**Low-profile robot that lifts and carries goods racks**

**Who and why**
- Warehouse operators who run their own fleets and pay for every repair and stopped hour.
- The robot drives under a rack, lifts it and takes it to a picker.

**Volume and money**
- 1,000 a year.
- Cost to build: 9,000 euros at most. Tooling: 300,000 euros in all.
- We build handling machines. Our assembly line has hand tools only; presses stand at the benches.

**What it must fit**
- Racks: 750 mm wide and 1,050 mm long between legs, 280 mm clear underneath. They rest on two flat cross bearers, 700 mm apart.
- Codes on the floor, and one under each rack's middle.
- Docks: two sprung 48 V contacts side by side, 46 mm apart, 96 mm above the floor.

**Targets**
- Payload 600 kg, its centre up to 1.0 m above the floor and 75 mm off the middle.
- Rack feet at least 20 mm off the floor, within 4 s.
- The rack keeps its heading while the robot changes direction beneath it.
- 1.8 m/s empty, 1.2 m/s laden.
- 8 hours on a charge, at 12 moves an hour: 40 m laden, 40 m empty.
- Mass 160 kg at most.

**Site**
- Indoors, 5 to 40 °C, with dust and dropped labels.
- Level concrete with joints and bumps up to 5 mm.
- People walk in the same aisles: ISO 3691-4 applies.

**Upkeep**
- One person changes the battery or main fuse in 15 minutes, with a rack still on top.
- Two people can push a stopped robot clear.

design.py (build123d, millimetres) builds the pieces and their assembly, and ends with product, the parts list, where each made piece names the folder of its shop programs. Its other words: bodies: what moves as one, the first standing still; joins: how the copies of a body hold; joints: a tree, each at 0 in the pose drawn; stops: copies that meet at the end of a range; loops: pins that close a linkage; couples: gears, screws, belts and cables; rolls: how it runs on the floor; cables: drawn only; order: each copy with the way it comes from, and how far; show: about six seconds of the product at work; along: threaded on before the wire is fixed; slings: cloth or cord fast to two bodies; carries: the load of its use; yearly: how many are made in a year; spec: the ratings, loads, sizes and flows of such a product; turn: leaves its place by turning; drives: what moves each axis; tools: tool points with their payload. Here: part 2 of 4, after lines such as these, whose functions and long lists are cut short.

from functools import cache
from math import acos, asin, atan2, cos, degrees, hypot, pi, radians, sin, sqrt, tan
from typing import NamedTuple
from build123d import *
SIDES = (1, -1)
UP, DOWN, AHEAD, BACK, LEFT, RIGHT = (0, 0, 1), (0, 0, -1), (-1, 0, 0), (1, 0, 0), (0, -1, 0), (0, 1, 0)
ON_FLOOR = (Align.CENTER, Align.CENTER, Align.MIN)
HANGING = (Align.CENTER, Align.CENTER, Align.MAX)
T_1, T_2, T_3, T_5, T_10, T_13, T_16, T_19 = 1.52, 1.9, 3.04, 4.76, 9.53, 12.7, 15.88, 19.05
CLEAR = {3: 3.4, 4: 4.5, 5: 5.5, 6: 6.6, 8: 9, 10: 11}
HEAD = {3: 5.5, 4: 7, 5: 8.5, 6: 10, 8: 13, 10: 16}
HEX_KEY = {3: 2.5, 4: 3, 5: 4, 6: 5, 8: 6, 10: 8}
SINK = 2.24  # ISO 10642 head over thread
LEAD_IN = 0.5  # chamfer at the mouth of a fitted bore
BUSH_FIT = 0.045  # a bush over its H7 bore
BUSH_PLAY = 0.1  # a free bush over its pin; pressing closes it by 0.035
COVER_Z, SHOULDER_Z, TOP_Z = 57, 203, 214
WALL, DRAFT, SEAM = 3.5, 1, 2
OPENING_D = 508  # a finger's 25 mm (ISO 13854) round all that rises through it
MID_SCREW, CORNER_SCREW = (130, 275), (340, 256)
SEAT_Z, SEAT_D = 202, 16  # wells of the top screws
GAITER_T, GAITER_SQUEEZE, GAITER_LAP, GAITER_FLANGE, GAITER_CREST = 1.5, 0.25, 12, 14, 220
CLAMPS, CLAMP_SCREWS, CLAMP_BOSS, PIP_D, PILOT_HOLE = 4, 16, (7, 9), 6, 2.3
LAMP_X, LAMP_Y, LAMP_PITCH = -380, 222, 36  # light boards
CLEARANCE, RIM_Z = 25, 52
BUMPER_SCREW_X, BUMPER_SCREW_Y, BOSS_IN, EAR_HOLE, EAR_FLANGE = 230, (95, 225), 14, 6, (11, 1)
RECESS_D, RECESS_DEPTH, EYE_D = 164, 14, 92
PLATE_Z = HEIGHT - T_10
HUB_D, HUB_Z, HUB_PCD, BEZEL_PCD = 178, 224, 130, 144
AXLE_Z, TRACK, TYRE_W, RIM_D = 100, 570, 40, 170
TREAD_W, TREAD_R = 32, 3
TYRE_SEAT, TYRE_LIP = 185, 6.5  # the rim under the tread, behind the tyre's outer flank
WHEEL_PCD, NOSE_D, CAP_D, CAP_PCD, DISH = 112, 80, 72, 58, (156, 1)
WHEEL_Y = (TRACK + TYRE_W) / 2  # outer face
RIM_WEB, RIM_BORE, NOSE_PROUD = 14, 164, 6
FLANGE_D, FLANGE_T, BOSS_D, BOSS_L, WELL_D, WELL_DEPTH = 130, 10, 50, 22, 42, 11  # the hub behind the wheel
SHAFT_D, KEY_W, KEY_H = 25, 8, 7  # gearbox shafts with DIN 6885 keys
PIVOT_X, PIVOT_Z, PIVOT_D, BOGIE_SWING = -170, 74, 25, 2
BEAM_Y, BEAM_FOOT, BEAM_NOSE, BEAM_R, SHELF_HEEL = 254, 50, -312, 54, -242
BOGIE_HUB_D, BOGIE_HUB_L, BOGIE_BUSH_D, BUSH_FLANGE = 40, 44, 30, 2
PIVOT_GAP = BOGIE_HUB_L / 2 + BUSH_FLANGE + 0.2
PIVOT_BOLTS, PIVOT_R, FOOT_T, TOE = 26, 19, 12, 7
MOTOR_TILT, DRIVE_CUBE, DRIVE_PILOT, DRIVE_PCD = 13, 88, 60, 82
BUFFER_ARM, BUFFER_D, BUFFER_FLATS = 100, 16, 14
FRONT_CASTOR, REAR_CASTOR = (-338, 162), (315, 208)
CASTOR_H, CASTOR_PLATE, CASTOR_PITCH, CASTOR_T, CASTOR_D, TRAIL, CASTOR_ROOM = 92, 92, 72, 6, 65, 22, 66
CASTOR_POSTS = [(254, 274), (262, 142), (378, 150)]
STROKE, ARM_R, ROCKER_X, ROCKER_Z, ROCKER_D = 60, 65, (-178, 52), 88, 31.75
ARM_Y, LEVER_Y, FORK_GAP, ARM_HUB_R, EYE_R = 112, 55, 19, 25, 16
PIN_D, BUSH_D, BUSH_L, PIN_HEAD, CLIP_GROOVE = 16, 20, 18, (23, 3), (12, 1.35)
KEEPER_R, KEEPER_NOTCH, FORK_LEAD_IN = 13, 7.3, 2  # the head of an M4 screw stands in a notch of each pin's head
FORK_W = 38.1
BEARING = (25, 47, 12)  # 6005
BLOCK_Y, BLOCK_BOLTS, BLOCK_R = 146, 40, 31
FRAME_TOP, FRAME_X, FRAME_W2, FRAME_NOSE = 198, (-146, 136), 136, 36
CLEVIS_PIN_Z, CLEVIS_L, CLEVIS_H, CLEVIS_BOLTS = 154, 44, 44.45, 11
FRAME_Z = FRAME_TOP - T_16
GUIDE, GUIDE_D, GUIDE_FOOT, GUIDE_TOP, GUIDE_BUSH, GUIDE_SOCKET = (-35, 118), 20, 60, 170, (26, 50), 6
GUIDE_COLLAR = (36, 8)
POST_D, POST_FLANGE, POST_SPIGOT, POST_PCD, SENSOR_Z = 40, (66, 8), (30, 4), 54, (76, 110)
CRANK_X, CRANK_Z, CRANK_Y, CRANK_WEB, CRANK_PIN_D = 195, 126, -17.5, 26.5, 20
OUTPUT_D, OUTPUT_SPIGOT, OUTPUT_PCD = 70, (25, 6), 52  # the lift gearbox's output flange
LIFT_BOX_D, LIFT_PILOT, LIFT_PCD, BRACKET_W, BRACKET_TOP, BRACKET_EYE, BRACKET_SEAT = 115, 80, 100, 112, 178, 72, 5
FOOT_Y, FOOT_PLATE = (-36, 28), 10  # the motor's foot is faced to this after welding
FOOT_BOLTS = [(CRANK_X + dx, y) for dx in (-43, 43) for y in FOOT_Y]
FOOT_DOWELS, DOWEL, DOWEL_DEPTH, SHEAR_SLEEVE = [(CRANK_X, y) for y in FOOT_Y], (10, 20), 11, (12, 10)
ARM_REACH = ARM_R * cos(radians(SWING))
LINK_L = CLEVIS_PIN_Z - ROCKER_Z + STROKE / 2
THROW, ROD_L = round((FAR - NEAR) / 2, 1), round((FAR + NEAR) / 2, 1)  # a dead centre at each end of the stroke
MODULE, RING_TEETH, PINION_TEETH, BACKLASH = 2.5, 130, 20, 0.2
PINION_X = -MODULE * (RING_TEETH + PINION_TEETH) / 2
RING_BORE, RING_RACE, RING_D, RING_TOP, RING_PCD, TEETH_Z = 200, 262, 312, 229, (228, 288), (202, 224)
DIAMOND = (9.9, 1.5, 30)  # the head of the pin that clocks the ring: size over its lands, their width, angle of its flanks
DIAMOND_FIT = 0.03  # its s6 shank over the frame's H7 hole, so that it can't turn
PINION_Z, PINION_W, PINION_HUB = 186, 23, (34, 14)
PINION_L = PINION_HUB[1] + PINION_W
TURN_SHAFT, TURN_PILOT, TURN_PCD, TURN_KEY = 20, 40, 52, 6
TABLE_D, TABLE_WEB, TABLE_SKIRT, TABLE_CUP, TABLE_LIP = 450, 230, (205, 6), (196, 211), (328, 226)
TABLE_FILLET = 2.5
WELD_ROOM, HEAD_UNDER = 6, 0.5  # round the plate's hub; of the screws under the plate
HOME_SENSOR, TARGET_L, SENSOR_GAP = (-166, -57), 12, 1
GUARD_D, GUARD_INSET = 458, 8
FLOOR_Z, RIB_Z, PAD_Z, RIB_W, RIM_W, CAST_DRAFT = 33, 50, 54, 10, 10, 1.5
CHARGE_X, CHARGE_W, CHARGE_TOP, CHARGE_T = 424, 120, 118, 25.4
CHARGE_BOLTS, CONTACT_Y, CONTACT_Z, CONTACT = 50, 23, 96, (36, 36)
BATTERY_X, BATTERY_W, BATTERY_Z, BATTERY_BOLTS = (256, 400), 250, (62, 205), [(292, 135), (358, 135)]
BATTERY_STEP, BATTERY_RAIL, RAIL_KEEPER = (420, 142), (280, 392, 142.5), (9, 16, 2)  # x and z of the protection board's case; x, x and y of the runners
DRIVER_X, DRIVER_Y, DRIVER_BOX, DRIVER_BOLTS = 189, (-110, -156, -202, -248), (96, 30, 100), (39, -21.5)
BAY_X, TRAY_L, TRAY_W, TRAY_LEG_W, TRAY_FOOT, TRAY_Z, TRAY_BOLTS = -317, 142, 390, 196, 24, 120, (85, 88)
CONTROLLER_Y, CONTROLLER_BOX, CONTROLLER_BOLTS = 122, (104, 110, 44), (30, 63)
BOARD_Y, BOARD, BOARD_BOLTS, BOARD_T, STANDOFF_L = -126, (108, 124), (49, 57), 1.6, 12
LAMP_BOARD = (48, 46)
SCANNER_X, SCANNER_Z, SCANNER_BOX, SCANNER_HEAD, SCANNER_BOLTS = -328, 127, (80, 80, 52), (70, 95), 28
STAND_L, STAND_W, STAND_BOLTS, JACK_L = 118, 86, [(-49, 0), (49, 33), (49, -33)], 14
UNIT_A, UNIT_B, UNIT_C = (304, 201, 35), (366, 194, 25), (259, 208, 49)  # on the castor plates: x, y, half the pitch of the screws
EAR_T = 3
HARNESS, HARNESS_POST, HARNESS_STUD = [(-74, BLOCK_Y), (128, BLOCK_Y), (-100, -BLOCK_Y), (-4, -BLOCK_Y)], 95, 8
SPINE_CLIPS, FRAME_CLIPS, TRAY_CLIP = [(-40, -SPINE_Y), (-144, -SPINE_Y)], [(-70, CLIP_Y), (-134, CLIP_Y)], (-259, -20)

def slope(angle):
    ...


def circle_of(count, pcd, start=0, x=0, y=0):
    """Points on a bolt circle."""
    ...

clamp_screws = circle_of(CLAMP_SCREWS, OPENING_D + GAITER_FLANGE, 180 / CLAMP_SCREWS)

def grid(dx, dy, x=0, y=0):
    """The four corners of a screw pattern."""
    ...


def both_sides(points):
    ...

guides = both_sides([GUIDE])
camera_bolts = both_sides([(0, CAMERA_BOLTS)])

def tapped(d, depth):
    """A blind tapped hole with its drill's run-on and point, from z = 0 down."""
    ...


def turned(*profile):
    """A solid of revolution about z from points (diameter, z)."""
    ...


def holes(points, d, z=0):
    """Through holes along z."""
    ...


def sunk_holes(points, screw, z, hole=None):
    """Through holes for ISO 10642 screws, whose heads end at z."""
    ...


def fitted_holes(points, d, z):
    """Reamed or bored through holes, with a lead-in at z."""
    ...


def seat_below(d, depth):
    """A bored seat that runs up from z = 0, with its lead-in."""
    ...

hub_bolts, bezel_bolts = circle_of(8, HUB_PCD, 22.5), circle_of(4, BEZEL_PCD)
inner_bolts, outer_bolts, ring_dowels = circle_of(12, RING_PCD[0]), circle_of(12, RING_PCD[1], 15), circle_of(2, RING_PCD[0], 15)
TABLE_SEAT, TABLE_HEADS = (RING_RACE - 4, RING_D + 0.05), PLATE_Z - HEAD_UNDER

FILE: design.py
@cache
def turntable_casting(stock=0):
    """A solid pad under the load plate, with a skirt that guards the ring's teeth; heat-treated to T6"""
    web, (hem, wall), (cup, floor), (lip, under), top = TABLE_WEB, TABLE_SKIRT, TABLE_CUP, TABLE_LIP, PLATE_Z + stock
    fall, dish, bore = 2 * slope(CAST_DRAFT), PLATE_Z - WELD_ROOM, HUB_D + 2 * WELD_ROOM
    with BuildPart() as part:
        add(turned(
            (0, floor), (cup - (web - floor) * fall, floor), (cup, web),
            (RING_RACE + 4, web), (RING_RACE + 6, under), (lip, under), (lip + 2, web),
            (TABLE_D - 2 * wall - 2, web), (TABLE_D - 2 * wall - 2 + (web - hem) * fall, hem), (TABLE_D - (web - hem) * fall, hem), (TABLE_D, web),
            (TABLE_D - (top - web) * fall, top), (bore + (top - dish) * fall, top), (bore, dish), (0, dish)))
        fillet([e for e in part.edges().filter_by(GeomType.CIRCLE) if min(abs(e.arc_center.Z - z) for z in (web, dish)) < 0.01 and e.radius < TABLE_D / 2 - 1], TABLE_FILLET)
    return part.part


def make_turntable():
    (inner, seat), under = TABLE_SEAT, TABLE_LIP[1]
    with BuildPart() as part:
        add(turntable_casting())
        # Seats that centre the plate's hub, and the table on its ring
        with Locations((0, 0, HUB_Z)):
            Cylinder(HUB_D / 2, PLATE_Z - HUB_Z, align=ON_FLOOR, mode=Mode.SUBTRACT)
        add(turned((inner, under), (seat + 2 * LEAD_IN, under), (seat, under + LEAD_IN), (seat, RING_TOP), (inner, RING_TOP)), mode=Mode.SUBTRACT)
        add([holes([(0, 0)], EYE_D, HUB_Z), holes(hub_bolts, 8, HUB_Z)], mode=Mode.SUBTRACT)
        add(sunk_holes(outer_bolts, 8, TABLE_HEADS) + sunk_holes([HOME_SENSOR], 6, TABLE_HEADS, 6), mode=Mode.SUBTRACT)
    return part.part


def gaiter_line():
    """The gaiter's underside, in radius and z: from the gear guard over a crest and through a trough to the covers."""
    t, inner, outer = GAITER_T, GUARD_D / 2, OPENING_D / 2
    floor, pitch = FRAME_TOP + T_2, (outer - inner) / 2
    with BuildLine() as line:
        FilletPolyline((inner - GAITER_LAP, floor), (inner + t, floor), (inner + t + 1, GAITER_CREST), (inner + pitch - t, GAITER_CREST), (inner + pitch - t + 1, floor),
                       (outer - 2 * t - 1, floor), (outer - 2 * t, TOP_Z), (outer + GAITER_FLANGE, TOP_Z), radius=2 * t)
    return line.wire()


def make_gaiter():
    """Closes the gap round the lift: 70 of rubber, which span 52 at the top of the stroke"""
    with BuildPart() as part:
        with BuildSketch(Plane.XZ):
            with BuildLine():
                add(gaiter_line())
                offset(amount=GAITER_T, side=Side.LEFT)
            make_face()
        revolve(axis=Axis.Z)
        add(holes(clamp_screws, PIP_D + 0.2, TOP_Z), mode=Mode.SUBTRACT)
    return part.part


def make_gaiter_clamp():
    """A quarter of the ring that holds the gaiter on the covers"""
    inner, half = OPENING_D / 2, 180 / CLAMPS - 0.2
    with BuildPart() as part:
        with BuildSketch():
            Circle(inner + GAITER_FLANGE)
            Circle(inner, mode=Mode.SUBTRACT)
            Polygon((0, 0), (OPENING_D, -OPENING_D * slope(half)), (OPENING_D, OPENING_D * slope(half)), align=None, mode=Mode.INTERSECT)
            with Locations(*clamp_screws):
                Circle(CLEAR[3] / 2, mode=Mode.SUBTRACT)
        extrude(amount=T_1)
    return part.part


def gear(teeth, backlash):
    """Involute teeth of 20 degrees, with a gap on +x."""
    pitch = MODULE * teeth / 2
    base, tip, root = pitch * cos(radians(20)), pitch + MODULE, pitch - 1.25 * MODULE

    def flank(r, way, k):
        turn = acos(min(base / r, 1))
        half = (pi * MODULE / 2 - backlash) / (2 * pitch) + slope(20) - radians(20) - tan(turn) + turn
        angle = 2 * pi * (k + 0.5) / teeth + way * half
        return r * cos(angle), r * sin(angle)

    low = max(base, root)
    with BuildSketch() as sketch:
        with BuildLine():
            for k in range(teeth):
                for way in SIDES:
                    ThreePointArc(*[flank(r, way, k) for r in (low, (low + tip) / 2, tip)])
                    if low > root:
                        Line(flank(root, way, k), flank(low, way, k))
                Line(flank(tip, -1, k), flank(tip, 1, k))
                Line(flank(root, 1, k), flank(root, -1, k + 1))
        make_face()
    return sketch.sketch


def keyed_bore(d, width, depth):
    """A bore with its DIN 6885 keyway on +x."""
    with BuildSketch() as sketch:
        Circle(d / 2)
        Rectangle(d / 2 + depth, width, align=(Align.MIN, Align.CENTER))
    return sketch.sketch


PINION_KEYWAY, KEYWAY = 2.8, 3.3


def make_pinion():
    with BuildPart() as part:
        Cylinder(PINION_HUB[0] / 2, PINION_HUB[1], align=ON_FLOOR)
        extrude(Plane.XY.offset(PINION_HUB[1]) * gear(PINION_TEETH, BACKLASH), PINION_W)
        extrude(keyed_bore(TURN_SHAFT, TURN_KEY, PINION_KEYWAY), PINION_L, mode=Mode.SUBTRACT)
    return part.part


# ---------------------------------------------------------------- lift

lift_points = [(x + ARM_REACH, side * ARM_Y) for x in ROCKER_X for side in SIDES]
clevis_bolts = [(x + k * CLEVIS_BOLTS, y) for x, y in lift_points for k in SIDES]
turn_bolts = circle_of(4, TURN_PCD, 45, PINION_X)
CAMERA_POCKET = 66
guard_bolts = both_sides([(x + way * GUARD_INSET, FRAME_W2 - GUARD_INSET) for x, way in zip(FRAME_X, SIDES)])


def rounded(points, radius):
    """A plate's outline with its corners rounded."""
    with BuildSketch() as sketch:
        Polygon(*points, align=None)
        fillet(sketch.vertices(), radius)
    return sketch.sketch


def frame_blank():
    (front, rear), nose, (ear_x, ear_y) = FRAME_X, PINION_X - FRAME_NOSE + 2, HOME_SENSOR
    with BuildSketch() as sketch:
        add(rounded([(rear, -FRAME_W2), (rear, FRAME_W2), (front, FRAME_W2), (front, FRAME_NOSE), (nose, FRAME_NOSE), (nose, -FRAME_NOSE), (ear_x - 4, ear_y - 14), (front, ear_y - 14), (front, -FRAME_W2)], 12))
        Circle(CAMERA_POCKET / 2, mode=Mode.SUBTRACT)
    return sketch.sketch


def make_lift_frame():
    with BuildPart() as part:
        extrude(frame_blank(), T_16)
        add([holes(inner_bolts + [HOME_SENSOR], 8), holes(camera_bolts + guard_bolts + FRAME_CLIPS, 4)], mode=Mode.SUBTRACT)
        # The gearbox and the guide rods come in from below
        add([Pos(PINION_X, 0) * seat_below(TURN_PILOT, T_16), *[Pos(x, y) * seat_below(GUIDE_D, GUIDE_SOCKET) for x, y in guides]], mode=Mode.SUBTRACT)
        # A dowel sets the slewing ring at its distance from the pinion, and a diamond pin clocks it
        add([Pos(x, y) * seat_below(DOWEL[0], T_16) for x, y in ring_dowels], mode=Mode.SUBTRACT)
        add(sunk_holes(guides, 10, T_16) + sunk_holes(clevis_bolts, 8, T_16) + sunk_holes(turn_bolts, 5, T_16), mode=Mode.SUBTRACT)
    return part.part


def make_gear_guard():
    """Closes the turntable's skirt from below, and carries the gaiter."""
    with BuildPart() as part:
        with BuildSketch():
            Circle(GUARD_D / 2)
            for points, d in (([(0, 0)], RING_RACE + 4), ([(PINION_X, 0)], MODULE * (PINION_TEETH + 2) + 4), ([HOME_SENSOR], 20), (guard_bolts, CLEAR[4])):
                with Locations(*points):
                    Circle(d / 2, mode=Mode.SUBTRACT)
        extrude(amount=T_2)
    return part.part


CLEVIS_DROP = FRAME_Z - CLEVIS_PIN_Z
CLEVIS_BRIDGE = CLEVIS_DROP - EYE_R - 2


def make_clevis():
    with BuildPart() as part:
        Box(CLEVIS_L, FORK_W, CLEVIS_H, align=HANGING)
        with Locations((0, 0, -CLEVIS_BRIDGE)):
            Box(CLEVIS_L, FORK_GAP, CLEVIS_H, align=HANGING, mode=Mode.SUBTRACT)
        # Lead-in for the link
        chamfer(part.edges().filter_by(Axis.X).group_by(Axis.Z)[0].filter_by_position(Axis.Y, -FORK_GAP / 2 - 1, FORK_GAP / 2 + 1), FORK_LEAD_IN)
        with Locations(Location((0, -FORK_W / 2, KEEPER_R - CLEVIS_DROP), (-90, 0, 0))):
            Cylinder(2, FORK_W / 2, align=ON_FLOOR, mode=Mode.SUBTRACT)
        add(Location((0, 0, -CLEVIS_DROP), (90, 0, 0)) * fitted_holes([(0, 0)], PIN_D, FORK_W / 2)[0], mode=Mode.SUBTRACT)
        add(holes([(k * CLEVIS_BOLTS, 0) for k in SIDES], 8), mode=Mode.SUBTRACT)
    return part.part


def lever(big, small, length):
    """Two round ends joined by tangents; the big one is on the origin."""
    sine = (big - small) / abs(length)
    dx, dy = sine * length / abs(length), sqrt(1 - sine * sine)
    with BuildSketch() as sketch:
        with BuildLine():
            for way in SIDES:
                Line((big * dx, way * big * dy), (length + small * dx, way * small * dy))
            ThreePointArc((big * dx, big * dy), (-big * length / abs(length), 0), (big * dx, -big * dy))
            ThreePointArc((length + small * dx, small * dy), (length + small * length / abs(length), 0), (length + small * dx, -small * dy))
        make_face()
    return sketch.sketch


def arm_blank():
    with BuildSketch() as sketch:
        add(lever(ARM_HUB_R, EYE_R, ARM_R))
        Circle(ROCKER_D / 2 + 0.1, mode=Mode.SUBTRACT)
    return sketch.sketch


def make_rocker_arm():
    with BuildPart() as part:
        extrude(arm_blank(), T_10)
        add(fitted_holes([(ARM_R, 0)], PIN_D, T_10), mode=Mode.SUBTRACT)
        add(holes([(ARM_R - KEEPER_R, 0)], 4), mode=Mode.SUBTRACT)
    return part.part


SHOULDER_Y = BLOCK_Y - T_19 / 2
JOURNAL_D, CENTRE_DEPTH = BEARING[0] + 0.01, 3.5
ROCKER_END = [(JOURNAL_D - 2, SHOULDER_Y + BEARING[2]), (JOURNAL_D, SHOULDER_Y + BEARING[2] - 1), (JOURNAL_D, SHOULDER_Y), (ROCKER_D, SHOULDER_Y)]


def make_rocker_shaft():
    """Its journals are ground between centres once the arms are welded on."""
    z = ROCKER_END[0][1]
    end = [(0, z - CENTRE_DEPTH), (2 * CENTRE_DEPTH * slope(30), z), *ROCKER_END]
    return turned(*end, *[(d, -z) for d, z in end[::-1]])


def eye_bar(length):
    with BuildPart() as part:
        extrude(lever(EYE_R, EYE_R, length), T_16)
        add(fitted_holes([(0, 0), (length, 0)], BUSH_D, T_16), mode=Mode.SUBTRACT)
    return part.part


COUPLER_L = ROCKER_X[1] - ROCKER_X[0]


def make_link():
    return eye_bar(LINK_L)


def make_coupler():
    return eye_bar(COUPLER_L)


def make_connecting_rod():
    return eye_bar(ROD_L)


RUNNING_D = PIN_D - 0.03
CLIP_END = 4  # from the groove's start to the pin's end


def pin_end(grip):
    """A pin's end with the groove for a DIN 6799 clip."""
    d, width = CLIP_GROOVE
    return [(RUNNING_D, grip), (d, grip), (d, grip + width), (RUNNING_D, grip + width), (RUNNING_D, grip + CLIP_END - 1), (RUNNING_D - 2, grip + CLIP_END), (0, grip + CLIP_END)]


PIN_GRIP = FORK_W + 0.8
CRANK_COLLAR, CRANK_SEAT = 24, LEVER_Y + CRANK_Y - BUSH_L / 2 - 0.2
CRANK_GRIP, CRANK_PIN_FIT = CRANK_SEAT + BUSH_L + 0.4, CRANK_PIN_D + 0.04


def make_pin():
    """An f7 slip fit in both cheeks of its fork. A screw's head in its notch keeps it from turning, so that only the bush wears."""
    d, height = PIN_HEAD
    with BuildPart() as part:
        add(turned((0, -height), (d, -height), (d, 0), (RUNNING_D, 0), *pin_end(PIN_GRIP)))
        with Locations((KEEPER_R, 0)):
            Cylinder(KEEPER_NOTCH / 2, height, align=HANGING, mode=Mode.SUBTRACT)
    return part.part


def make_crank_pin():
    d = CRANK_PIN_FIT
    return turned((0, 0), (d - 1, 0), (d, 0.5), (d, CRANK_WEB), (CRANK_COLLAR, CRANK_WEB), (CRANK_COLLAR, CRANK_SEAT), (RUNNING_D, CRANK_SEAT), *pin_end(CRANK_GRIP))


CRANK_R, CRANK_END_R, CRANK_SINK = 37, 19, (14, 9)
# The m6 dowel is pressed into an N7 seat of the crank, down to a shoulder round a vent, and slips into an E7 hole of the flange
DOWEL_SEAT, DOWEL_SLIP, DOWEL_VENT = DOWEL[0] - 0.02, DOWEL[0] + 0.03, 6
output_holes = circle_of(8, OUTPUT_PCD)
crank_dowel, crank_bolts = output_holes[0], output_holes[1:4] + output_holes[5:]


def make_crank():
    """Bolted to the gearbox's output flange, on its spigot and a dowel."""
    with BuildPart() as part:
        extrude(lever(CRANK_R, CRANK_END_R, -THROW), CRANK_WEB)
        add(seat_below(OUTPUT_SPIGOT[0], CRANK_WEB), mode=Mode.SUBTRACT)
        add([Pos(crank_dowel) * seat_below(DOWEL_SEAT, DOWEL_DEPTH), holes([crank_dowel], DOWEL_VENT)], mode=Mode.SUBTRACT)
        add(fitted_holes([(-THROW, 0)], CRANK_PIN_D, CRANK_WEB), mode=Mode.SUBTRACT)
        with Locations(*[(x, y, CRANK_WEB) for x, y in crank_bolts]):
            CounterBoreHole(CLEAR[8] / 2, CRANK_SINK[0] / 2, CRANK_SINK[1])
    return part.part


def pedestal(height, radius, bolts, stock=0):
    """A pillow block's outline about its bore, with stock under its foot."""
    with BuildSketch() as sketch:
        Circle(radius)
        with Locations((0, -height - stock)):
            Rectangle(2 * radius, height + stock, align=(Align.CENTER, Align.MIN))
            Rectangle(2 * (bolts + TOE), FOOT_T + stock, align=(Align.CENTER, Align.MIN))
    return sketch.sketch


def foot_holes(height, bolts, thickness):
    """For two screws, each with a seat for its sleeve."""
    with BuildPart() as part:
        with Locations(*[Location((k * bolts, -height, thickness / 2), (-90, 0, 0)) for k in SIDES]):
            Cylinder(CLEAR[8] / 2, FOOT_T, align=ON_FLOOR)
            add(seat_below(SHEAR_SLEEVE[0], BLOCK_RECESS))
    return part.part


BLOCK_H, BLOCK_EYE, BLOCK_SEAT = ROCKER_Z - PAD_Z, BEARING[1] - 6, BEARING[1] - 0.02  # N7
BLOCK_RECESS = SHEAR_SLEEVE[1] / 2 + 0.3


def make_bearing_block():
    with BuildPart() as part:
        extrude(pedestal(BLOCK_H, BLOCK_R, BLOCK_BOLTS), T_19)
        with Locations((0, 0, T_19)):
            CounterBoreHole(BLOCK_EYE / 2, BLOCK_SEAT / 2, BEARING[2])
        chamfer(part.edges().filter_by(GeomType.CIRCLE).group_by(Axis.Z)[-1].sort_by(SortBy.RADIUS)[0], LEAD_IN)
        add(foot_holes(BLOCK_H, BLOCK_BOLTS, T_19), mode=Mode.SUBTRACT)
    return part.part


POST_H, POST_BORE, POST_FIT = GUIDE_TOP - PAD_Z, GUIDE_D + 2, POST_SPIGOT[0] - 0.02
POST_FOOT = [(POST_FIT - 2 * LEAD_IN, -POST_SPIGOT[1]), (POST_FIT, LEAD_IN - POST_SPIGOT[1]), (POST_FIT, 0)]


def make_guide_post():
    """Its spigot stands in a bored seat of the base."""
    (flange, thick), (seat, length) = POST_FLANGE, GUIDE_BUSH
    with BuildPart() as part:
        add(turned((POST_BORE, -POST_SPIGOT[1]), *POST_FOOT, (flange, 0), (flange, thick), (POST_D, thick), (POST_D, POST_H - 1), (POST_D - 2, POST_H),
                   (seat + 1, POST_H), (seat, POST_H - 0.5), (seat, POST_H - length), (POST_BORE, POST_H - length)))
        add(holes(circle_of(4, POST_PCD, 45), CLEAR[6]), mode=Mode.SUBTRACT)
        # M8 x 1 for the two lift sensors
        with Locations(*[Location((0, 0, z - PAD_Z), (0, 90, 0)) for z in SENSOR_Z]):
            Cylinder(4, POST_D, align=ON_FLOOR, mode=Mode.SUBTRACT)
    return part.part


GUIDE_FIT, GUIDE_SPIGOT, GUIDE_THREAD, GUIDE_SEAT = GUIDE_D - 0.04, GUIDE_D - 0.02, 18, FRAME_Z - GUIDE_FOOT
GUIDE_L, GUIDE_RUN = GUIDE_SEAT + GUIDE_SOCKET - 1, GUIDE_SEAT - GUIDE_COLLAR[1]
GUIDE_STEM = [(GUIDE_FIT - 2, 0), (GUIDE_FIT, 1), (GUIDE_FIT, GUIDE_RUN - 2), (GUIDE_FIT + 4, GUIDE_RUN), (GUIDE_COLLAR[0], GUIDE_RUN)]
GUIDE_HEAD = [(GUIDE_SPIGOT - 2 * LEAD_IN, GUIDE_L), (GUIDE_SPIGOT, GUIDE_L - LEAD_IN), (GUIDE_SPIGOT, GUIDE_SEAT), (GUIDE_COLLAR[0], GUIDE_SEAT)]


def make_guide_rod():
    """A screw draws its collar against the lift frame, which takes the bending; a spigot locates it."""
    with BuildPart() as part:
        add(turned((0, 0), *GUIDE_STEM, *GUIDE_HEAD[::-1], (0, GUIDE_L)))
        add(Pos(0, 0, GUIDE_L) * tapped(10, GUIDE_THREAD), mode=Mode.SUBTRACT)
    return part.part


lift_bolts = circle_of(4, LIFT_PCD, 45)


def upright_blank():
    foot, top = PAD_Z + FOOT_PLATE - CRANK_Z, BRACKET_TOP - CRANK_Z
    with BuildSketch() as sketch:
        Polygon((-BRACKET_W / 2, foot), (BRACKET_W / 2, foot), (BRACKET_W / 2, top), (-BRACKET_W / 2, top), align=None)
        fillet(sketch.vertices().group_by(Axis.Y)[-1], 16)
    return sketch.sketch


def make_motor_upright():
    """The gearbox's pilot is bored once the foot is welded on."""
    with BuildPart() as part:
        extrude(upright_blank(), T_16)
        add([seat_below(LIFT_PILOT, BRACKET_SEAT), holes([(0, 0)], BRACKET_EYE), *sunk_holes(lift_bolts, 10, T_16)], mode=Mode.SUBTRACT)
    return part.part


def foot_blank():
    y0, y1 = FOOT_Y
    with BuildSketch() as sketch:
        with Locations((0, (y0 + y1) / 2)):
            RectangleRounded(BRACKET_W, y1 - y0 + 28, 8)
        with Locations(*[(x - CRANK_X, y) for x, y in FOOT_BOLTS]):
            Circle(CLEAR[10] / 2, mode=Mode.SUBTRACT)
    return sketch.sketch


def make_motor_foot():
    with BuildPart() as part:
        extrude(foot_blank(), FOOT_PLATE)
        add([Pos(0, y) * seat_below(DOWEL[0], FOOT_PLATE) for y in FOOT_Y], mode=Mode.SUBTRACT)
    return part.part


# ---------------------------------------------------------------- bogies and wheels

drive_bolts = circle_of(4, DRIVE_PCD, 45 - MOTOR_TILT, 0, AXLE_Z)
BEAM_IN, BEAM_OUT = BEAM_Y - T_16 / 2, BEAM_Y + T_16 / 2
BEAM_EYE = BOGIE_HUB_D + 0.1

def beam_blank():
    """In x and z"""
    nose_top = CASTOR_H + T_13 + 14
    with BuildSketch() as sketch:
        Polygon((BEAM_NOSE, CASTOR_H - 14), (PIVOT_X - BUFFER_ARM - 12, BEAM_FOOT), (0, BEAM_FOOT), (0, 2 * AXLE_Z - BEAM_FOOT), (BEAM_NOSE, nose_top), align=None)
        fillet(sketch.vertices().filter_by_position(Axis.X, BEAM_NOSE, PIVOT_X), 8)
        with Locations((0, AXLE_Z)):
            Circle(BEAM_R)
        with Locations((PIVOT_X, PIVOT_Z)):
            Circle(BOGIE_HUB_D / 2 + 9)
    return sketch.sketch


def make_bogie_beam():
    with BuildPart() as part:
        extrude(beam_blank(), T_16)
        add(fitted_holes([(0, AXLE_Z)], DRIVE_PILOT, T_16) + fitted_holes([(PIVOT_X, PIVOT_Z)], BEAM_EYE, T_16), mode=Mode.SUBTRACT)
        add(holes(drive_bolts, CLEAR[8]), mode=Mode.SUBTRACT)
    return part.part


def castor_bolts(x, y):
    return grid(CASTOR_PITCH / 2, CASTOR_PITCH / 2, x, y)


def shelf_blank():
    """Carries a front castor"""
    (x, y), half = FRONT_CASTOR, CASTOR_PLATE / 2
    with BuildSketch() as sketch:
        Polygon((x - half, y - half), (x + half, y - half), (SHELF_HEEL, y + half), (SHELF_HEEL, BEAM_IN), (BEAM_NOSE + 6, BEAM_IN), (x - half, y + half), align=None)
        fillet([v for v in sketch.vertices() if v.Y < BEAM_IN - 1], 10)
    return sketch.sketch


def make_bogie_shelf():
    with BuildPart() as part:
        extrude(shelf_blank(), T_13)
        add(holes(castor_bolts(*FRONT_CASTOR), 8), mode=Mode.SUBTRACT)
    return part.part


def make_bogie_hub():
    d, bore, length = BOGIE_HUB_D, BOGIE_BUSH_D, BOGIE_HUB_L
    return turned((bore + 1, 0), (d, 0), (d, length - 1), (d - 2, length), (bore + 1, length), (bore, length - 0.5), (bore, 0.5))


PIVOT_H = PIVOT_Z - PAD_Z
PIVOT_FIT, PIVOT_PIN_L = PIVOT_D - 0.05, 2 * (PIVOT_GAP + T_16)


def make_pivot_block():
    with BuildPart() as part:
        extrude(pedestal(PIVOT_H, PIVOT_R, PIVOT_BOLTS), T_16)
        add(fitted_holes([(0, 0)], PIVOT_D, T_16), mode=Mode.SUBTRACT)
        add(foot_holes(PIVOT_H, PIVOT_BOLTS, T_16), mode=Mode.SUBTRACT)
        with Locations(Location((0, 0, T_16 / 2), (-90, 0, 0))):
            Cylinder(3, PIVOT_R + 1, align=ON_FLOOR, mode=Mode.SUBTRACT)
    return part.part


PIVOT_NECK, PIVOT_GROOVE = 22, [PIVOT_PIN_L - T_16 / 2 + k * 3.2 for k in (-1, 1)]


def make_pivot_pin():
    """The set screw's tip stands in its groove."""
    d, length, (start, end) = PIVOT_FIT, PIVOT_PIN_L, PIVOT_GROOVE
    return turned((0, 0), (d - 2, 0), (d, 1), (d, start), (PIVOT_NECK, start), (PIVOT_NECK, end), (d, end), (d, length - 1), (d - 2, length), (0, length))


def castor_plate_blank():
    """Carries a rear castor, and bridges three posts of the base"""
    (x0, y1), (_, y0), (x1, _) = CASTOR_POSTS
    corner = (CORNER_SCREW[0] + 18, CORNER_SCREW[1] + 12)
    with BuildSketch() as sketch:
        add(rounded([(x0 - 12, y0 - 14), (x1 + 14, y0 - 14), (x1 + 14, UNIT_B[1] + 14), corner, (x0 - 12, y1 + 16)], 10))
    return sketch.sketch


def unit_bolts(unit):
    x, y, half = unit
    return [(x, y + k * half) for k in SIDES]


CASTOR_PLATE_TAPS = {8: castor_bolts(*REAR_CASTOR) + [CORNER_SCREW], 6: BATTERY_BOLTS, 5: unit_bolts(UNIT_A) + unit_bolts(UNIT_B) + unit_bolts(UNIT_C)}


def make_castor_plate():
    with BuildPart() as part:
        extrude(castor_plate_blank(), T_10)
        add(holes(CASTOR_POSTS, CLEAR[8]), mode=Mode.SUBTRACT)
        for d, points in CASTOR_PLATE_TAPS.items():
            add(holes(points, d), mode=Mode.SUBTRACT)
    return part.part


wheel_bolts, cap_bolts = circle_of(8, WHEEL_PCD), circle_of(12, CAP_PCD, 15)
HUB_SEAT = BOSS_L + FLANGE_T
HUB_L = HUB_SEAT + RIM_WEB + NOSE_PROUD
HUB_Y = WHEEL_Y + NOSE_PROUD - HUB_L  # the hub's inner end
NOSE_FIT, CAP_THREAD, WHEEL_SINK = NOSE_D - 0.05, 7, (11, 7)


def make_wheel_hub():
    with BuildPart() as part:
        add(turned((SHAFT_D, 0), (BOSS_D, 0), (BOSS_D, BOSS_L), (FLANGE_D, BOSS_L), (FLANGE_D, HUB_SEAT), (NOSE_FIT, HUB_SEAT), (NOSE_FIT, HUB_L - 1),
                   (NOSE_FIT - 2, HUB_L), (WELL_D, HUB_L), (WELL_D, HUB_L - WELL_DEPTH), (SHAFT_D, HUB_L - WELL_DEPTH)))
        extrude(keyed_bore(SHAFT_D, KEY_W, KEYWAY), HUB_L, mode=Mode.SUBTRACT)
        add(holes(wheel_bolts, 6), mode=Mode.SUBTRACT)
        add([Pos(x, y, HUB_L) * tapped(3, CAP_THREAD) for x, y in cap_bolts], mode=Mode.SUBTRACT)
    return part.part


CAP_T = 2.66


def cap_blank():
    with BuildSketch() as sketch:
        Circle(CAP_D / 2)
    return sketch.sketch


def make_hub_cap():
    with BuildPart() as part:
        extrude(cap_blank(), CAP_T)
        add(sunk_holes(cap_bolts, 3, CAP_T), mode=Mode.SUBTRACT)
    return part.part


RIM_OUTSIDE = [(TYRE_SEAT, 0), (TYRE_SEAT, TYRE_W - TYRE_LIP), (RIM_D, TYRE_W - TYRE_LIP), (RIM_D, TYRE_W)]


def make_wheel_rim():
    web, (dish, depth) = TYRE_W - RIM_WEB, DISH
    with BuildPart() as part:
        add(turned((RIM_BORE, 0), *RIM_OUTSIDE, (dish, TYRE_W), (dish, TYRE_W - depth), (NOSE_D, TYRE_W - depth),
                   (NOSE_D, web + 0.5), (NOSE_D + 1, web), (RIM_BORE, web)))
        with Locations(*[(x, y, TYRE_W) for x, y in wheel_bolts]):
            CounterBoreHole(CLEAR[6] / 2, WHEEL_SINK[0] / 2, WHEEL_SINK[1], RIM_WEB + 1)
    return part.part


def make_tyre():
    """Polyurethane of 95 Shore A, moulded on to the knurled and primed rim; its flanks lean in to the tread."""
    flank = (TYRE_W - TREAD_W) / 2
    with BuildPart() as part:
        with BuildSketch(Plane.XZ) as section:
            Polygon((AXLE_Z, flank), (AXLE_Z, TYRE_W - flank), *[(d / 2, z) for d, z in RIM_OUTSIDE[::-1]], align=None)
            fillet(section.vertices().group_by(Axis.X)[-1], TREAD_R)
        revolve(axis=Axis.Z)
    return part.part


# ---------------------------------------------------------------- posts, trays and electrics

PILLAR_D, PILLAR_STUD, PILLAR_THREAD, PILLAR_NECK, TOMMY = 12.7, (15, 9.5), 12, (6.2, 1.5), (4, 40)
CASTOR_DECK = CASTOR_H + T_10
PILLAR_L = [SEAT_Z - WALL - z for z in (PAD_Z, CASTOR_DECK)]


def stud_tip(stud):
    return [(6.4, -stud), (8, 0.8 - stud)]


def pillar(length, stud):
    """M8 below, M5 on top, and a cross hole for a tommy bar."""
    neck, relief = PILLAR_NECK
    with BuildPart() as part:
        add(turned((0, -stud), *stud_tip(stud), (8, -relief), (neck, -relief), (neck, 0), (PILLAR_D, 0), (PILLAR_D, length), (0, length)))
        add(Pos(0, 0, length) * tapped(5, PILLAR_THREAD), mode=Mode.SUBTRACT)
        with Locations(Location((0, 0, length - TOMMY[1]), (90, 0, 0))):
            Cylinder(TOMMY[0] / 2, PILLAR_D, mode=Mode.SUBTRACT)
    return part.part


def make_long_post():
    return pillar(PILLAR_L[0], PILLAR_STUD[0])


def make_short_post():
    return pillar(PILLAR_L[1], PILLAR_STUD[1])


def hat(span, height, foot, t, width):
    """A top-hat section across x, bent at a radius of one thickness, with its deck's upper face on z = 0."""
    half = span / 2
    with BuildPart() as part:
        with BuildSketch(Plane.XZ) as section:
            right = [(half, 0), (half, t - height), (half + foot, t - height), (half + foot, -height), (half - t, -height), (half - t, -t)]
            Polygon(*right, *[(-x, z) for x, z in right[::-1]], align=None)
            for corners, radius in (((0, 4), 2 * t), ((1, 5), t)):
                fillet([v for v in section.vertices() if any(hypot(abs(v.X) - right[k][0], v.Y - right[k][1]) < 0.01 for k in corners)], radius)
        extrude(amount=width / 2, both=True)
    return part.part


board_bolts, controller_bolts = grid(*BOARD_BOLTS, 0, BOARD_Y), grid(*CONTROLLER_BOLTS, 0, CONTROLLER_Y)
stand_bolts, scanner_bolts = [(SCANNER_X - BAY_X + x, y) for x, y in STAND_BOLTS], grid(SCANNER_BOLTS, SCANNER_BOLTS)
clinch_nuts = controller_bolts + stand_bolts + [(TRAY_CLIP[0] - BAY_X, TRAY_CLIP[1])]
WING_L, STANDOFF_HOLE, CLINCH_HOLE = TRAY_L - 6 * T_3, 4.2, 5.4


def make_tray():
    with BuildPart() as part:
        add(hat(TRAY_L, TRAY_Z - PAD_Z, TRAY_FOOT, T_3, TRAY_LEG_W))
        with BuildSketch():
            RectangleRounded(WING_L, TRAY_W, 6)
        extrude(amount=-T_3)
        add(holes(grid(*TRAY_BOLTS), CLEAR[5], PAD_Z - TRAY_Z), mode=Mode.SUBTRACT)
        add([holes(clinch_nuts, CLINCH_HOLE), holes(board_bolts, STANDOFF_HOLE)], mode=Mode.SUBTRACT)
    return part.part


def stand_blank():
    with BuildSketch() as sketch:
        RectangleRounded(STAND_L, STAND_W, 5)
    return sketch.sketch


def make_scanner_stand():
    """Stands on three hollow jack screws with lock nuts, which set the scanner's height, pitch and roll (0.6 degrees a turn); a screw through each holds it to the tray."""
    with BuildPart() as part:
        extrude(stand_blank(), T_5)
        add(holes(STAND_BOLTS, 8), mode=Mode.SUBTRACT)
        add([Rot(180, 0, 0) * tool for tool in sunk_holes(scanner_bolts, 4, 0)], mode=Mode.SUBTRACT)
    return part.part


CHARGE_H, CHARGE_FOOT, CHARGE_SINK, CHARGE_SLEEVE, CHARGE_LEAD, CONTACT_BOLTS = CHARGE_TOP - PAD_Z, 32, 13, 11, 9.5, 11
contact_bolts = [(side * CONTACT_Y + k * CONTACT_BOLTS, CONTACT_Z - PAD_Z) for side in SIDES for k in SIDES]
contact_leads = [(side * CONTACT_Y, CONTACT_Z - PAD_Z) for side in SIDES]


def make_charging_block():
    with BuildPart() as part:
        Box(CHARGE_W, CHARGE_H, CHARGE_T, align=(Align.CENTER, Align.MIN, Align.MIN))
        add(holes(contact_bolts, 4), mode=Mode.SUBTRACT)
        # Each lead curves up through a slot behind its contact
        with BuildSketch():
            with Locations(*[(x, y + CHARGE_H / 2) for x, y in contact_leads]):
                SlotCenterToCenter(CHARGE_H, CHARGE_LEAD, rotation=90)
        extrude(amount=CHARGE_T, mode=Mode.SUBTRACT)
        with Locations(*[Location((side * CHARGE_BOLTS, CHARGE_H, CHARGE_T / 2), (-90, 0, 0)) for side in SIDES]):
            CounterBoreHole(CHARGE_SLEEVE / 2, CHARGE_SINK / 2, CHARGE_H - CHARGE_FOOT)
    return part.part


def contact_blank():
    with BuildSketch() as sketch:
        RectangleRounded(*CONTACT, 3)
    return sketch.sketch


def make_charging_contact():
    with BuildPart() as part:
        extrude(contact_blank(), T_5)
        add(sunk_holes([(k * CONTACT_BOLTS, 0) for k in SIDES], 4, T_5), mode=Mode.SUBTRACT)
    return part.part


# Keyed headers on the boards
BOARD_PLUGS = {"battery": (44, -14), "controller": (24, 53), "safety": (-2, 53), "fascia": (-43, 34)}
HEADER_H, LAMP_PLUG_H = 11, 6


def make_power_board():
    with BuildPart() as part:
        Box(*BOARD, BOARD_T, align=ON_FLOOR)
        add(holes(grid(*BOARD_BOLTS), 3.2), mode=Mode.SUBTRACT)
    return part.part


def make_light_board():
    with BuildPart() as part:
        Box(*LAMP_BOARD, BOARD_T, align=ON_FLOOR)
        add(holes(both_sides([(0, LAMP_PITCH / 2)]), 3.2), mode=Mode.SUBTRACT)
    return part.part


# ---------------------------------------------------------------- bought parts


def socket(key, top, depth):
    with BuildPart() as part:
        with BuildSketch(Plane.XY.offset(top)):
            RegularPolygon(key / 2, 6, major_radius=False)
        extrude(amount=-depth)
    return part.part


@cache
def screw(name):
    """A standard screw by its name; the shank points to -z."""
    kind, size = name.split()
    d, length = (float(v) for v in size.lstrip("M").split("x"))
    shank = [(0, -length), (0.8 * d, -length), (d, 0.1 * d - length)]
    head, top, key = {
        "ISO4762": lambda: ([(d, 0), (HEAD[d], 0), (HEAD[d], 0.9 * d), (HEAD[d] - 0.2 * d, d)], d, HEX_KEY[d]),
        "ISO7380": lambda: ([(d, 0), (1.9 * d - 1.2 * (d > 6), 0), (1.9 * d - 1.2 * (d > 6), 0.08 * d), (1.6 * d, 0.3 * d), (0.8 * d, 0.55 * d)], 0.55 * d, 0.62 * d),
        "ISO10642": lambda: ([(d, d * (1 - SINK) / 2), (SINK * d, 0)], 0, 0.62 * d),
        "ISO4026": lambda: ([(d, 0)], 0, d / 2),
        "TAPPING": lambda: ([(d, 0), (1.9 * d, 0), (1.9 * d, 0.48 * d), (1.25 * d, 0.83 * d)], 0.83 * d, 0.6 * d),
    }[kind]()
    with BuildPart() as part:
        add(turned(*shank, *head, (0, top)))
        add(socket(key, top, 0.4 * d), mode=Mode.SUBTRACT)
    return part.part


def sleeve(bore, d, length):
    return turned((bore, 0), (d, 0), (d, length), (bore, length))


def flanged_bush():
    bore, d, flange, length = PIVOT_FIT + BUSH_PLAY, BOGIE_BUSH_D + BUSH_FIT, BOGIE_HUB_D - 2, BOGIE_HUB_L / 2 - 2
    return turned((bore, -length), (d, -length), (d, 0), (flange, 0), (flange, BUSH_FLANGE), (bore, BUSH_FLANGE))


def ear_sleeve():
    """Lets a screw clamp metal to metal through a bumper's rubber ear."""
    (flange, thick), length = EAR_FLANGE, COVER_Z - RIM_Z
    return turned((CLEAR[4], -length), (EAR_HOLE, -length), (EAR_HOLE, 0), (flange, 0), (flange, thick), (CLEAR[4], thick))


def jack_screw():
    """Hollow, for an M4 screw, with a hexagon socket."""
    with BuildPart() as part:
        add(sleeve(CLEAR[4], 8, JACK_L))
        add(socket(5, JACK_L, 4), mode=Mode.SUBTRACT)
    return part.part


def rail_keeper():
    """Holds down the slotted front end of a battery's runner."""
    (neck, flange, thick), length = RAIL_KEEPER, EAR_T + 0.2
    return turned((CLEAR[6], 0), (neck, 0), (neck, length), (flange, length), (flange, length + thick), (CLEAR[6], length + thick))


def dowel():
    d, length = DOWEL
    return turned((0, 0), (d - 2, 0), (d, 1), (d, length - 1), (d - 2, length), (0, length))


def diamond_pin():
    """Its head is relieved along x, so that it only clocks the slewing ring about the round dowel"""
    d, length, (over, land, flank) = DOWEL[0] + DIAMOND_FIT, DOWEL[1], DIAMOND
    apex = (sqrt(over ** 2 - land ** 2) + land / slope(flank)) / 2
    with BuildPart() as part:
        add(turned((0, 0), (d - 2, 0), (d, 1), (d, length / 2), (over, length / 2), (over, length - 1), (over - 2, length), (0, length)))
        with BuildSketch(Plane.XY.offset(length / 2)):
            Circle(d)
            Polygon((apex * slope(flank), 0), (0, apex), (-apex * slope(flank), 0), (0, -apex), align=None, mode=Mode.SUBTRACT)
        extrude(amount=length / 2, mode=Mode.SUBTRACT)
    return part.part


def clinch_nut():
    return turned((4, -0.9), (CLINCH_HOLE, -0.9), (CLINCH_HOLE, 0), (7.9, 0), (7.9, 2), (4, 2))


def harness_post(length):
    with BuildPart() as part:
        with BuildSketch():
            RegularPolygon(3.5, 6, major_radius=False)
        extrude(amount=length)
        Cylinder(2, HARNESS_STUD, align=HANGING)
        add(Pos(0, 0, length) * tapped(4, HARNESS_STUD + 2), mode=Mode.SUBTRACT)
    return part.part


def saddle(width, height):
    """A loop for cables that run along x; they are pressed in through its slit."""
    with BuildPart() as part:
        with BuildSketch(Plane.YZ):
            RectangleRounded(width + 3, height + 4.5, 2, align=(Align.CENTER, Align.MIN))
            with Locations((0, 3)):
                Rectangle(width, height, align=(Align.CENTER, Align.MIN), mode=Mode.SUBTRACT)
                Rectangle(1, 2 * height, align=(Align.CENTER, Align.MIN), mode=Mode.SUBTRACT)
        extrude(amount=4, both=True)
        Cylinder(2, HARNESS_STUD, align=HANGING)
    return part.part


def e_clip():
    """DIN 6799 12, open toward +x."""
    with BuildPart() as part:
        with BuildSketch():
            Circle(11.5)
            Circle(CLIP_GROOVE[0] / 2, mode=Mode.SUBTRACT)
            Rectangle(12, 10.3, align=(Align.MIN, Align.CENTER), mode=Mode.SUBTRACT)
        extrude(amount=1.3)
    return part.part


def key(width, height, length):
    """DIN 6885, its underside on x = 0 and its length along z."""
    with BuildPart() as part:
        with BuildSketch(Plane.YZ):
            SlotOverall(length, width - 0.02, rotation=90)
        extrude(amount=height)
    return part.part


# Keys: width, height, length, and the depth of the seat in the shaft
# At peak torque their flanks bear 80 and 95 MPa
WHEEL_KEY, PINION_KEY = (KEY_W, KEY_H, 36, 4), (TURN_KEY, TURN_KEY, 32, 3.5)


def output_shaft(d, shoulder, end, its_key, end_screw, root=32):
    """A gearbox's output from inside its case, with keyseat and tapped end."""
    width, height, length, seat = its_key
    with BuildPart() as part:
        add(turned((0, -30), (root + 6, -30), (root + 6, -20), (root, -20), (root, shoulder), (d - 0.02, shoulder), (d - 0.02, end - 0.5), (d - 1, end), (0, end)))
        add(Pos(d / 2 - seat, 0, (shoulder + end) / 2) * key(width + 0.02, height, length + 0.1), mode=Mode.SUBTRACT)
        add(Pos(0, 0, end) * tapped(end_screw, 2.2 * end_screw), mode=Mode.SUBTRACT)
    return part.part


def output_flange():
    """The lift gearbox's output from inside its case, with its spigot, tapped holes and dowel hole."""
    d, face, (spigot, proud) = OUTPUT_D, -CRANK_Y, OUTPUT_SPIGOT
    with BuildPart() as part:
        add(turned((0, -30), (d + 6, -30), (d + 6, -20), (d, -20), (d, face), (spigot - 0.02, face), (spigot - 0.02, face + proud - 0.5), (spigot - 1, face + proud), (0, face + proud)))
        add([Pos(x, y, face) * tapped(8, 16) for x, y in output_holes[1:]], mode=Mode.SUBTRACT)
        add(Pos(*crank_dowel, face) * Rot(180, 0, 0) * seat_below(DOWEL_SLIP, DOWEL_DEPTH), mode=Mode.SUBTRACT)
    return part.part


def gearbox_face(pilot, proud, root, screw_d, points):
    """The pilot of a gearbox, and what is cut into its face: the output's room and the tapped holes."""
    room = turned((0, -31), (root + 6.1, -31), (root + 6.1, -19.9), (root + 0.1, -19.9), (root + 0.1, proud), (0, proud))
    return turned((0, 0), (pilot - 0.04, 0), (pilot - 0.04, proud - 0.5), (pilot - 1, proud), (0, proud)), [room, *[Pos(x, y) * tapped(screw_d, 2 * screw_d) for x, y in points]]


def plug(at, way, d=16, length=12):
    """A round, keyed socket with its plug; the cable starts at its end."""
    with BuildPart() as part:
        with Locations(Plane(at, z_dir=way).location):
            Cylinder(d / 2, length, align=HANGING)
    return part.part


class Servo(NamedTuple):
    """A servo motor's catalogue sizes, and how far its gearbox's input reaches in."""
    frame: float
    length: float
    pilot: float
    pcd: float
    screw: int
    shaft: float
    plug: tuple
    reach: float
    gear: float
    clamp: int

    @property
    def bolts(self):
        return circle_of(4, self.pcd, 45)

    @property
    def clamp_seat(self):
        """Where the head of the clamping hub's screw bears."""
        return Location((self.shaft / 2 + self.clamp, self.clamp, -CLAMP_DEPTH), (-90, 0, 0))


DRIVE_NECK, LIFT_BOX_L, TURN_BOX, TURN_NECK, TURN_AXIS = 74, 115, (60, 76), 54, 46
MOTOR_FLANGE, MOTOR_SHAFT, ADAPTER, ADAPTER_THREAD, CLAMP_DEPTH = 10, 28, 18, 12, 11
SERVOS = {
    "Wheel": Servo(80, 156, 70, 90, 6, 19, ((0, 50, 64), DOWN), DRIVE_NECK + 8, 27.6, 5),
    "Lift": Servo(80, 156, 70, 90, 6, 19, ((0, 64, 105), DOWN), LIFT_BOX_L - 30.2, 26, 5),
    "Turn": Servo(60, 134, 50, 70, 5, 14, ((0, 42, 58), RIGHT), TURN_NECK + 8, 31.6, 4),
}
# Where each motor's flange lies on its gearbox
MOUNTS = {
    "Wheel": Location((DRIVE_NECK, 0, -DRIVE_CUBE / 2), (0, 90, 0)),
    "Lift": Location((0, 0, -LIFT_BOX_L), (180, 0, 0)),
    "Turn": Location((TURN_NECK, 0, -TURN_AXIS), (0, 90, 0)),
}
DRIVE_SHAFT = (HUB_Y - BEAM_IN, HUB_Y - BEAM_IN + HUB_L - WELL_DEPTH - 0.5)  # shoulder and end
PINION_SHAFT, TURN_ROOT = (PINION_Z - FRAME_Z, PINION_Z - FRAME_Z + PINION_L - 0.5), 25


def rotor(kind, play=0):
    """Shaft, magnets, brake disc and encoder disc; with play, their room in the case."""
    m = SERVOS[kind]
    profile = [(m.shaft + 2 * play, -MOTOR_SHAFT)]
    for d, start, end in ((0.5, 0.14, 0.54), (0.7, 0.68, 0.72), (0.45, 0.89, 0.9)):
        d, start, end = d * m.frame + 2 * play, start * m.length - play, end * m.length + play
        profile += [(profile[0][0], start), (d, start), (d, end), (profile[0][0], end)]
    return turned((0, -MOTOR_SHAFT), *profile[:-1], (0, end))


def motor(kind):
    """Along z from its flange: stator, brake and encoder cap, with a channel for each screw."""
    m = SERVOS[kind]
    (_, y, z), way = m.plug
    with BuildPart() as part:
        for start, end, size, corner in ((0, MOTOR_FLANGE / m.length, 0, 0.08), (MOTOR_FLANGE / m.length, 0.6, 2, 0.2), (0.6, 0.82, 0, 0.16), (0.82, 1, 8, 0.3)):
            with BuildSketch(Plane.XY.offset(start * m.length)):
                RectangleRounded(m.frame - size, m.frame - size, corner * m.frame)
                with Locations(*m.bolts):
                    Circle(HEAD[m.screw] / 2 + 2.5 if start else CLEAR[m.screw] / 2, mode=Mode.SUBTRACT)
            extrude(amount=(end - start) * m.length)
        Cylinder(m.pilot / 2 - 0.02, 3, align=HANGING)
        if way == DOWN:
            with Locations((0, y + 9, z + 12)):
                Box(22, y + 14 - m.frame / 2, 22, align=(Align.CENTER, Align.MAX, Align.MIN))
        add(plug(*m.plug, length=12 if way == DOWN else 16))
        add(rotor(kind, 0.05), mode=Mode.SUBTRACT)
    return part.part


def gearbox_input(kind):
    """A clamping hub for the motor's shaft, and the first pinion."""
    m = SERVOS[kind]
    with BuildPart() as part:
        add(turned((m.shaft + 0.02, -5), *input_outline(m), (0, -MOTOR_SHAFT - 1), (m.shaft + 0.02, -MOTOR_SHAFT - 1)))
        Box(m.frame, 1.5, MOTOR_SHAFT + 1, align=(Align.MIN, Align.CENTER, Align.MAX), mode=Mode.SUBTRACT)
        with Locations(m.clamp_seat):
            Cylinder(HEAD[m.clamp] / 2 + 0.25, m.frame, align=ON_FLOOR, mode=Mode.SUBTRACT)
            Cylinder(CLEAR[m.clamp] / 2, m.clamp, align=HANGING, mode=Mode.SUBTRACT)
            Cylinder(m.clamp / 2, m.frame, align=HANGING, mode=Mode.SUBTRACT)
    return part.part


def input_outline(m, play=0):
    hub, neck, gear = (d + 2 * play for d in (m.shaft + 5 * m.clamp, 14, m.gear))
    return [(hub, play - 5), (hub, -34 - play), (neck, -34 - play), (neck, 16 - m.reach + play), (gear, 16 - m.reach + play), (gear, -m.reach - play), (0, -m.reach - play)]


def gearbox(kind, case, face):
    """A case with the motor's adapter flange, room for its input and output, and a way for the clamping screw's key."""
    m, (pilot, cuts) = SERVOS[kind], face
    with BuildPart() as part:
        add([case, pilot])
        with BuildSketch(Plane(MOUNTS[kind])):
            RectangleRounded(m.frame, m.frame, 0.08 * m.frame)
        extrude(amount=-ADAPTER)
        room = turned((0, 0), (m.pilot, 0), (m.pilot, -4), (m.shaft + 2, -4), (m.shaft + 2, -4.95), *input_outline(m, 0.05))
        with Locations(MOUNTS[kind] * m.clamp_seat):
            Cylinder(HEAD[m.clamp] / 2 + 0.75, m.frame, align=ON_FLOOR, mode=Mode.SUBTRACT)
        add([MOUNTS[kind] * tool for tool in (room, *[Pos(x, y) * tapped(m.screw, ADAPTER_THREAD) for x, y in m.bolts])] + cuts, mode=Mode.SUBTRACT)
    return part.part


def angle_case(kind, size, height, corner, neck):
    """The output is along z, the input along x."""
    with BuildPart() as part:
        with BuildSketch():
            RectangleRounded(size, size, corner)
        extrude(amount=-height)
        with Locations(MOUNTS[kind]):
            Cylinder(neck / 2, MOUNTS[kind].position.X, align=HANGING)
    return part.part


def wheel_gearbox():
    return gearbox("Wheel", angle_case("Wheel", DRIVE_CUBE, DRIVE_CUBE - 4, 12, 72), gearbox_face(DRIVE_PILOT, 10, 32, 8, circle_of(4, DRIVE_PCD, 45)))


def lift_gearbox():
    case = turned((0, 0), (LIFT_BOX_D - 4, 0), (LIFT_BOX_D, -2), (LIFT_BOX_D, 26 - LIFT_BOX_L), (72, 21 - LIFT_BOX_L), (72, -LIFT_BOX_L), (0, -LIFT_BOX_L))
    return gearbox("Lift", case, gearbox_face(LIFT_PILOT, 4, OUTPUT_D, 10, lift_bolts))


def turn_gearbox():
    return gearbox("Turn", angle_case("Turn", *TURN_BOX, 8, 52), gearbox_face(TURN_PILOT, 3, TURN_ROOT, 5, circle_of(4, TURN_PCD, 45)))


RING_SINK = (14, 9)


def ring_inner():
    top, race = RING_TOP - 4, RING_RACE - 0.1
    middle = (TEETH_Z[0] + top) / 2
    with BuildPart() as part:
        add(turned((RING_BORE, FRAME_TOP), (race, FRAME_TOP), (race, middle - 6), (race + 12, middle), (race, middle + 6), (race, top), (RING_BORE, top)))
        with Locations(*[(x, y, top) for x, y in inner_bolts]):
            CounterBoreHole(CLEAR[8] / 2, RING_SINK[0] / 2, RING_SINK[1])
        add([Pos(x, y, FRAME_TOP) * seat_below(DOWEL[0] + 0.02, DOWEL_DEPTH) for x, y in ring_dowels], mode=Mode.SUBTRACT)
    return part.part


def ring_outer():
    middle = (TEETH_Z[0] + RING_TOP - 4) / 2
    with BuildPart() as part:
        extrude(Plane.XY.offset(TEETH_Z[0]) * gear(RING_TEETH, 0), TEETH_Z[1] - TEETH_Z[0])
        with Locations((0, 0, TEETH_Z[1])):
            Cylinder(RING_D / 2, RING_TOP - TEETH_Z[1], align=ON_FLOOR)
        add(turned((0, FRAME_TOP), (RING_RACE, FRAME_TOP), (RING_RACE, middle - 6), (RING_RACE + 12, middle), (RING_RACE, middle + 6), (RING_RACE, RING_TOP), (0, RING_TOP)), mode=Mode.SUBTRACT)
        add([Pos(x, y, RING_TOP) * tapped(8, 16) for x, y in outer_bolts], mode=Mode.SUBTRACT)
    return part.part


def castor_head():
    """The castor's top plate and upper race; its swivel axis is z, the floor z = 0."""
    under = CASTOR_H - CASTOR_T
    with BuildPart() as part:
        with BuildSketch(Plane.XY.offset(under)):
            RectangleRounded(CASTOR_PLATE, CASTOR_PLATE, 9)
        extrude(amount=CASTOR_T)
        add(turned((0, under), (64, under), (64, under - 6), (24, under - 6), (24, under - 11), (34, under - 11), (34, under - 14), (0, under - 14)))
        add(holes(castor_bolts(0, 0), CLEAR[8], under), mode=Mode.SUBTRACT)
    return part.part


def castor_fork():
    race, axle = CASTOR_H - CASTOR_T - 6.05, CASTOR_D / 2
    with BuildPart() as part:
        add(turned((0, race - 11), (64, race - 11), (70, race - 8), (70, race), (24.1, race), (24.1, race - 4.9), (34.1, race - 4.9), (34.1, race - 8.1), (0, race - 8.1)))
        with BuildSketch(Plane.XZ):
            Polygon((-20, race - 11), (TRAIL - 12, axle - 5), (TRAIL + 13, axle), (30, race - 11), align=None)
            with Locations((TRAIL, axle)):
                Circle(13)
                Circle(6.03, mode=Mode.SUBTRACT)
        extrude(amount=8, both=True)
    return part.part


def castor_wheels():
    """Twin wheels on one axle, along z."""
    half = [(0, 29), (26, 29), (30, 27), (46, 27), (48, 29), (CASTOR_D - 5, 29), (CASTOR_D, 26), (CASTOR_D, 12), (CASTOR_D - 5, 9), (22, 9), (22, 8.1), (12, 8.1)]
    return turned(*half, *[(d, -z) for d, z in half[::-1]])


BUFFER_H = round(BEAM_FOOT - FLOOR_Z - (BUFFER_ARM + BUFFER_D / 2) * slope(BOGIE_SWING), 1)


def buffer():
    """The bogie's end stop: a steel pad with a thin polyurethane face and flats for a spanner"""
    with BuildPart() as part:
        add(turned((0, -7), (6, -7), (6, 0), (BUFFER_D, 0), (BUFFER_D, BUFFER_H), (0, BUFFER_H)))
        Box(2 * BUFFER_D, BUFFER_FLATS, 2 * BUFFER_H, mode=Mode.INTERSECT)
    return part.part


def unit(size, screws, d, ears, plugs):
    """A boxed unit on a foot plate, with its plugs (place, way, diameter) by name."""
    with BuildPart() as part:
        with BuildSketch():
            RectangleRounded(*size[:2], 4)
        extrude(amount=size[2])
        with BuildSketch():
            with Locations(ears[2:] or (0, 0)):
                RectangleRounded(*ears[:2], 4)
        extrude(amount=EAR_T)
        add([plug(*words, 8) for words in plugs.values()])
        add(holes(screws, CLEAR[d]), mode=Mode.SUBTRACT)
    return part.part


DRIVER_PLUGS = {name: ((x, y, DRIVER_BOX[2] + 6), UP, d) for name, x, y, d in (
    ("motor", -34, 0, 16), ("can in", -12, 7, 9), ("can out", -12, -7, 9), ("dc", 20, 0, 14), ("safety in", 39, 7, 9), ("safety out", 39, -7, 9))}


def servo_drive():
    (x, y, _), (dx, dy) = DRIVER_BOX, DRIVER_BOLTS
    return unit(DRIVER_BOX, [(k * dx, dy) for k in SIDES], 5, (x, y + 13, 0, -6.5), DRIVER_PLUGS)


# All plugs lie at the rear, just inside the panel
BATTERY_PLUGS = {"plus": ((380, -133, 192), LEFT, 16), "minus": ((380, -133, 170), LEFT, 16), "logic": ((380, -133, 146), LEFT, 12), "data": ((378, 133, 122), RIGHT, 10)}
CHARGE_PLUGS = [((BATTERY_STEP[0] + 8, side * 84, 132), (0, -side, 0), 14) for side in SIDES]


def battery():
    """Slides in from the rear on two runners, over the castor plates and under their keepers."""
    (x0, x1), (z0, z1), (step_x, step_z), (start, end, half) = BATTERY_X, BATTERY_Z, BATTERY_STEP, BATTERY_RAIL
    (slot_x, slot_y), screw_at = BATTERY_BOLTS
    with BuildPart() as part:
        for rear, top in ((x1, z1), (step_x, step_z)):
            with BuildSketch(Plane.XY.offset(z0)):
                with Locations(((x0 + rear) / 2, 0)):
                    RectangleRounded(rear - x0, BATTERY_W, 8)
            extrude(amount=top - z0)
        with BuildSketch(Plane.XY.offset(CASTOR_DECK)):
            with Locations(((start + end) / 2, 0)):
                RectangleRounded(end - start, 2 * half, 2)
            with Locations(*both_sides([(start, slot_y)])):
                SlotCenterToCenter(2 * (slot_x - start), RAIL_KEEPER[0] + 0.4, mode=Mode.SUBTRACT)
        extrude(amount=EAR_T)
        add([plug(*words, 8) for words in BATTERY_PLUGS.values()])
        add([plug(*words, 24) for words in CHARGE_PLUGS])
        with Locations(*[(step_x, y + 18 * y / abs(y), z) for (_, y, z), _, _ in CHARGE_PLUGS]):
            Box(16, 16, 16, align=(Align.MIN, Align.CENTER, Align.CENTER))
        add(holes(both_sides([screw_at]), CLEAR[6], CASTOR_DECK), mode=Mode.SUBTRACT)
    return part.part


def on_castor_plate(where, size, plugs):
    half = where[2]
    return unit(size, [(0, k * half) for k in SIDES], 5, (size[0] - 10, 2 * half + 14), plugs)


CONTACTOR_PLUGS = {"in": ((12, -14, 62), UP, 12), "out": ((12, 14, 62), UP, 12), "coil": ((-12, 35, 50), RIGHT, 8)}
ISOLATOR_PLUGS = {"in": ((0, 10, 64), UP, 12), "out": ((0, -10, 64), UP, 12), "logic in": ((12, 26, 20), RIGHT, 10), "logic out": ((-14, 26, 20), RIGHT, 10)}
BUS_PLUGS = {"plus": ((8, -20, 42), UP, 12), "minus": ((8, 20, 42), UP, 12), **{k: ((-7, 50 - 20 * k, 42), UP, 12) for k in (1, 2, 3, 4)}}
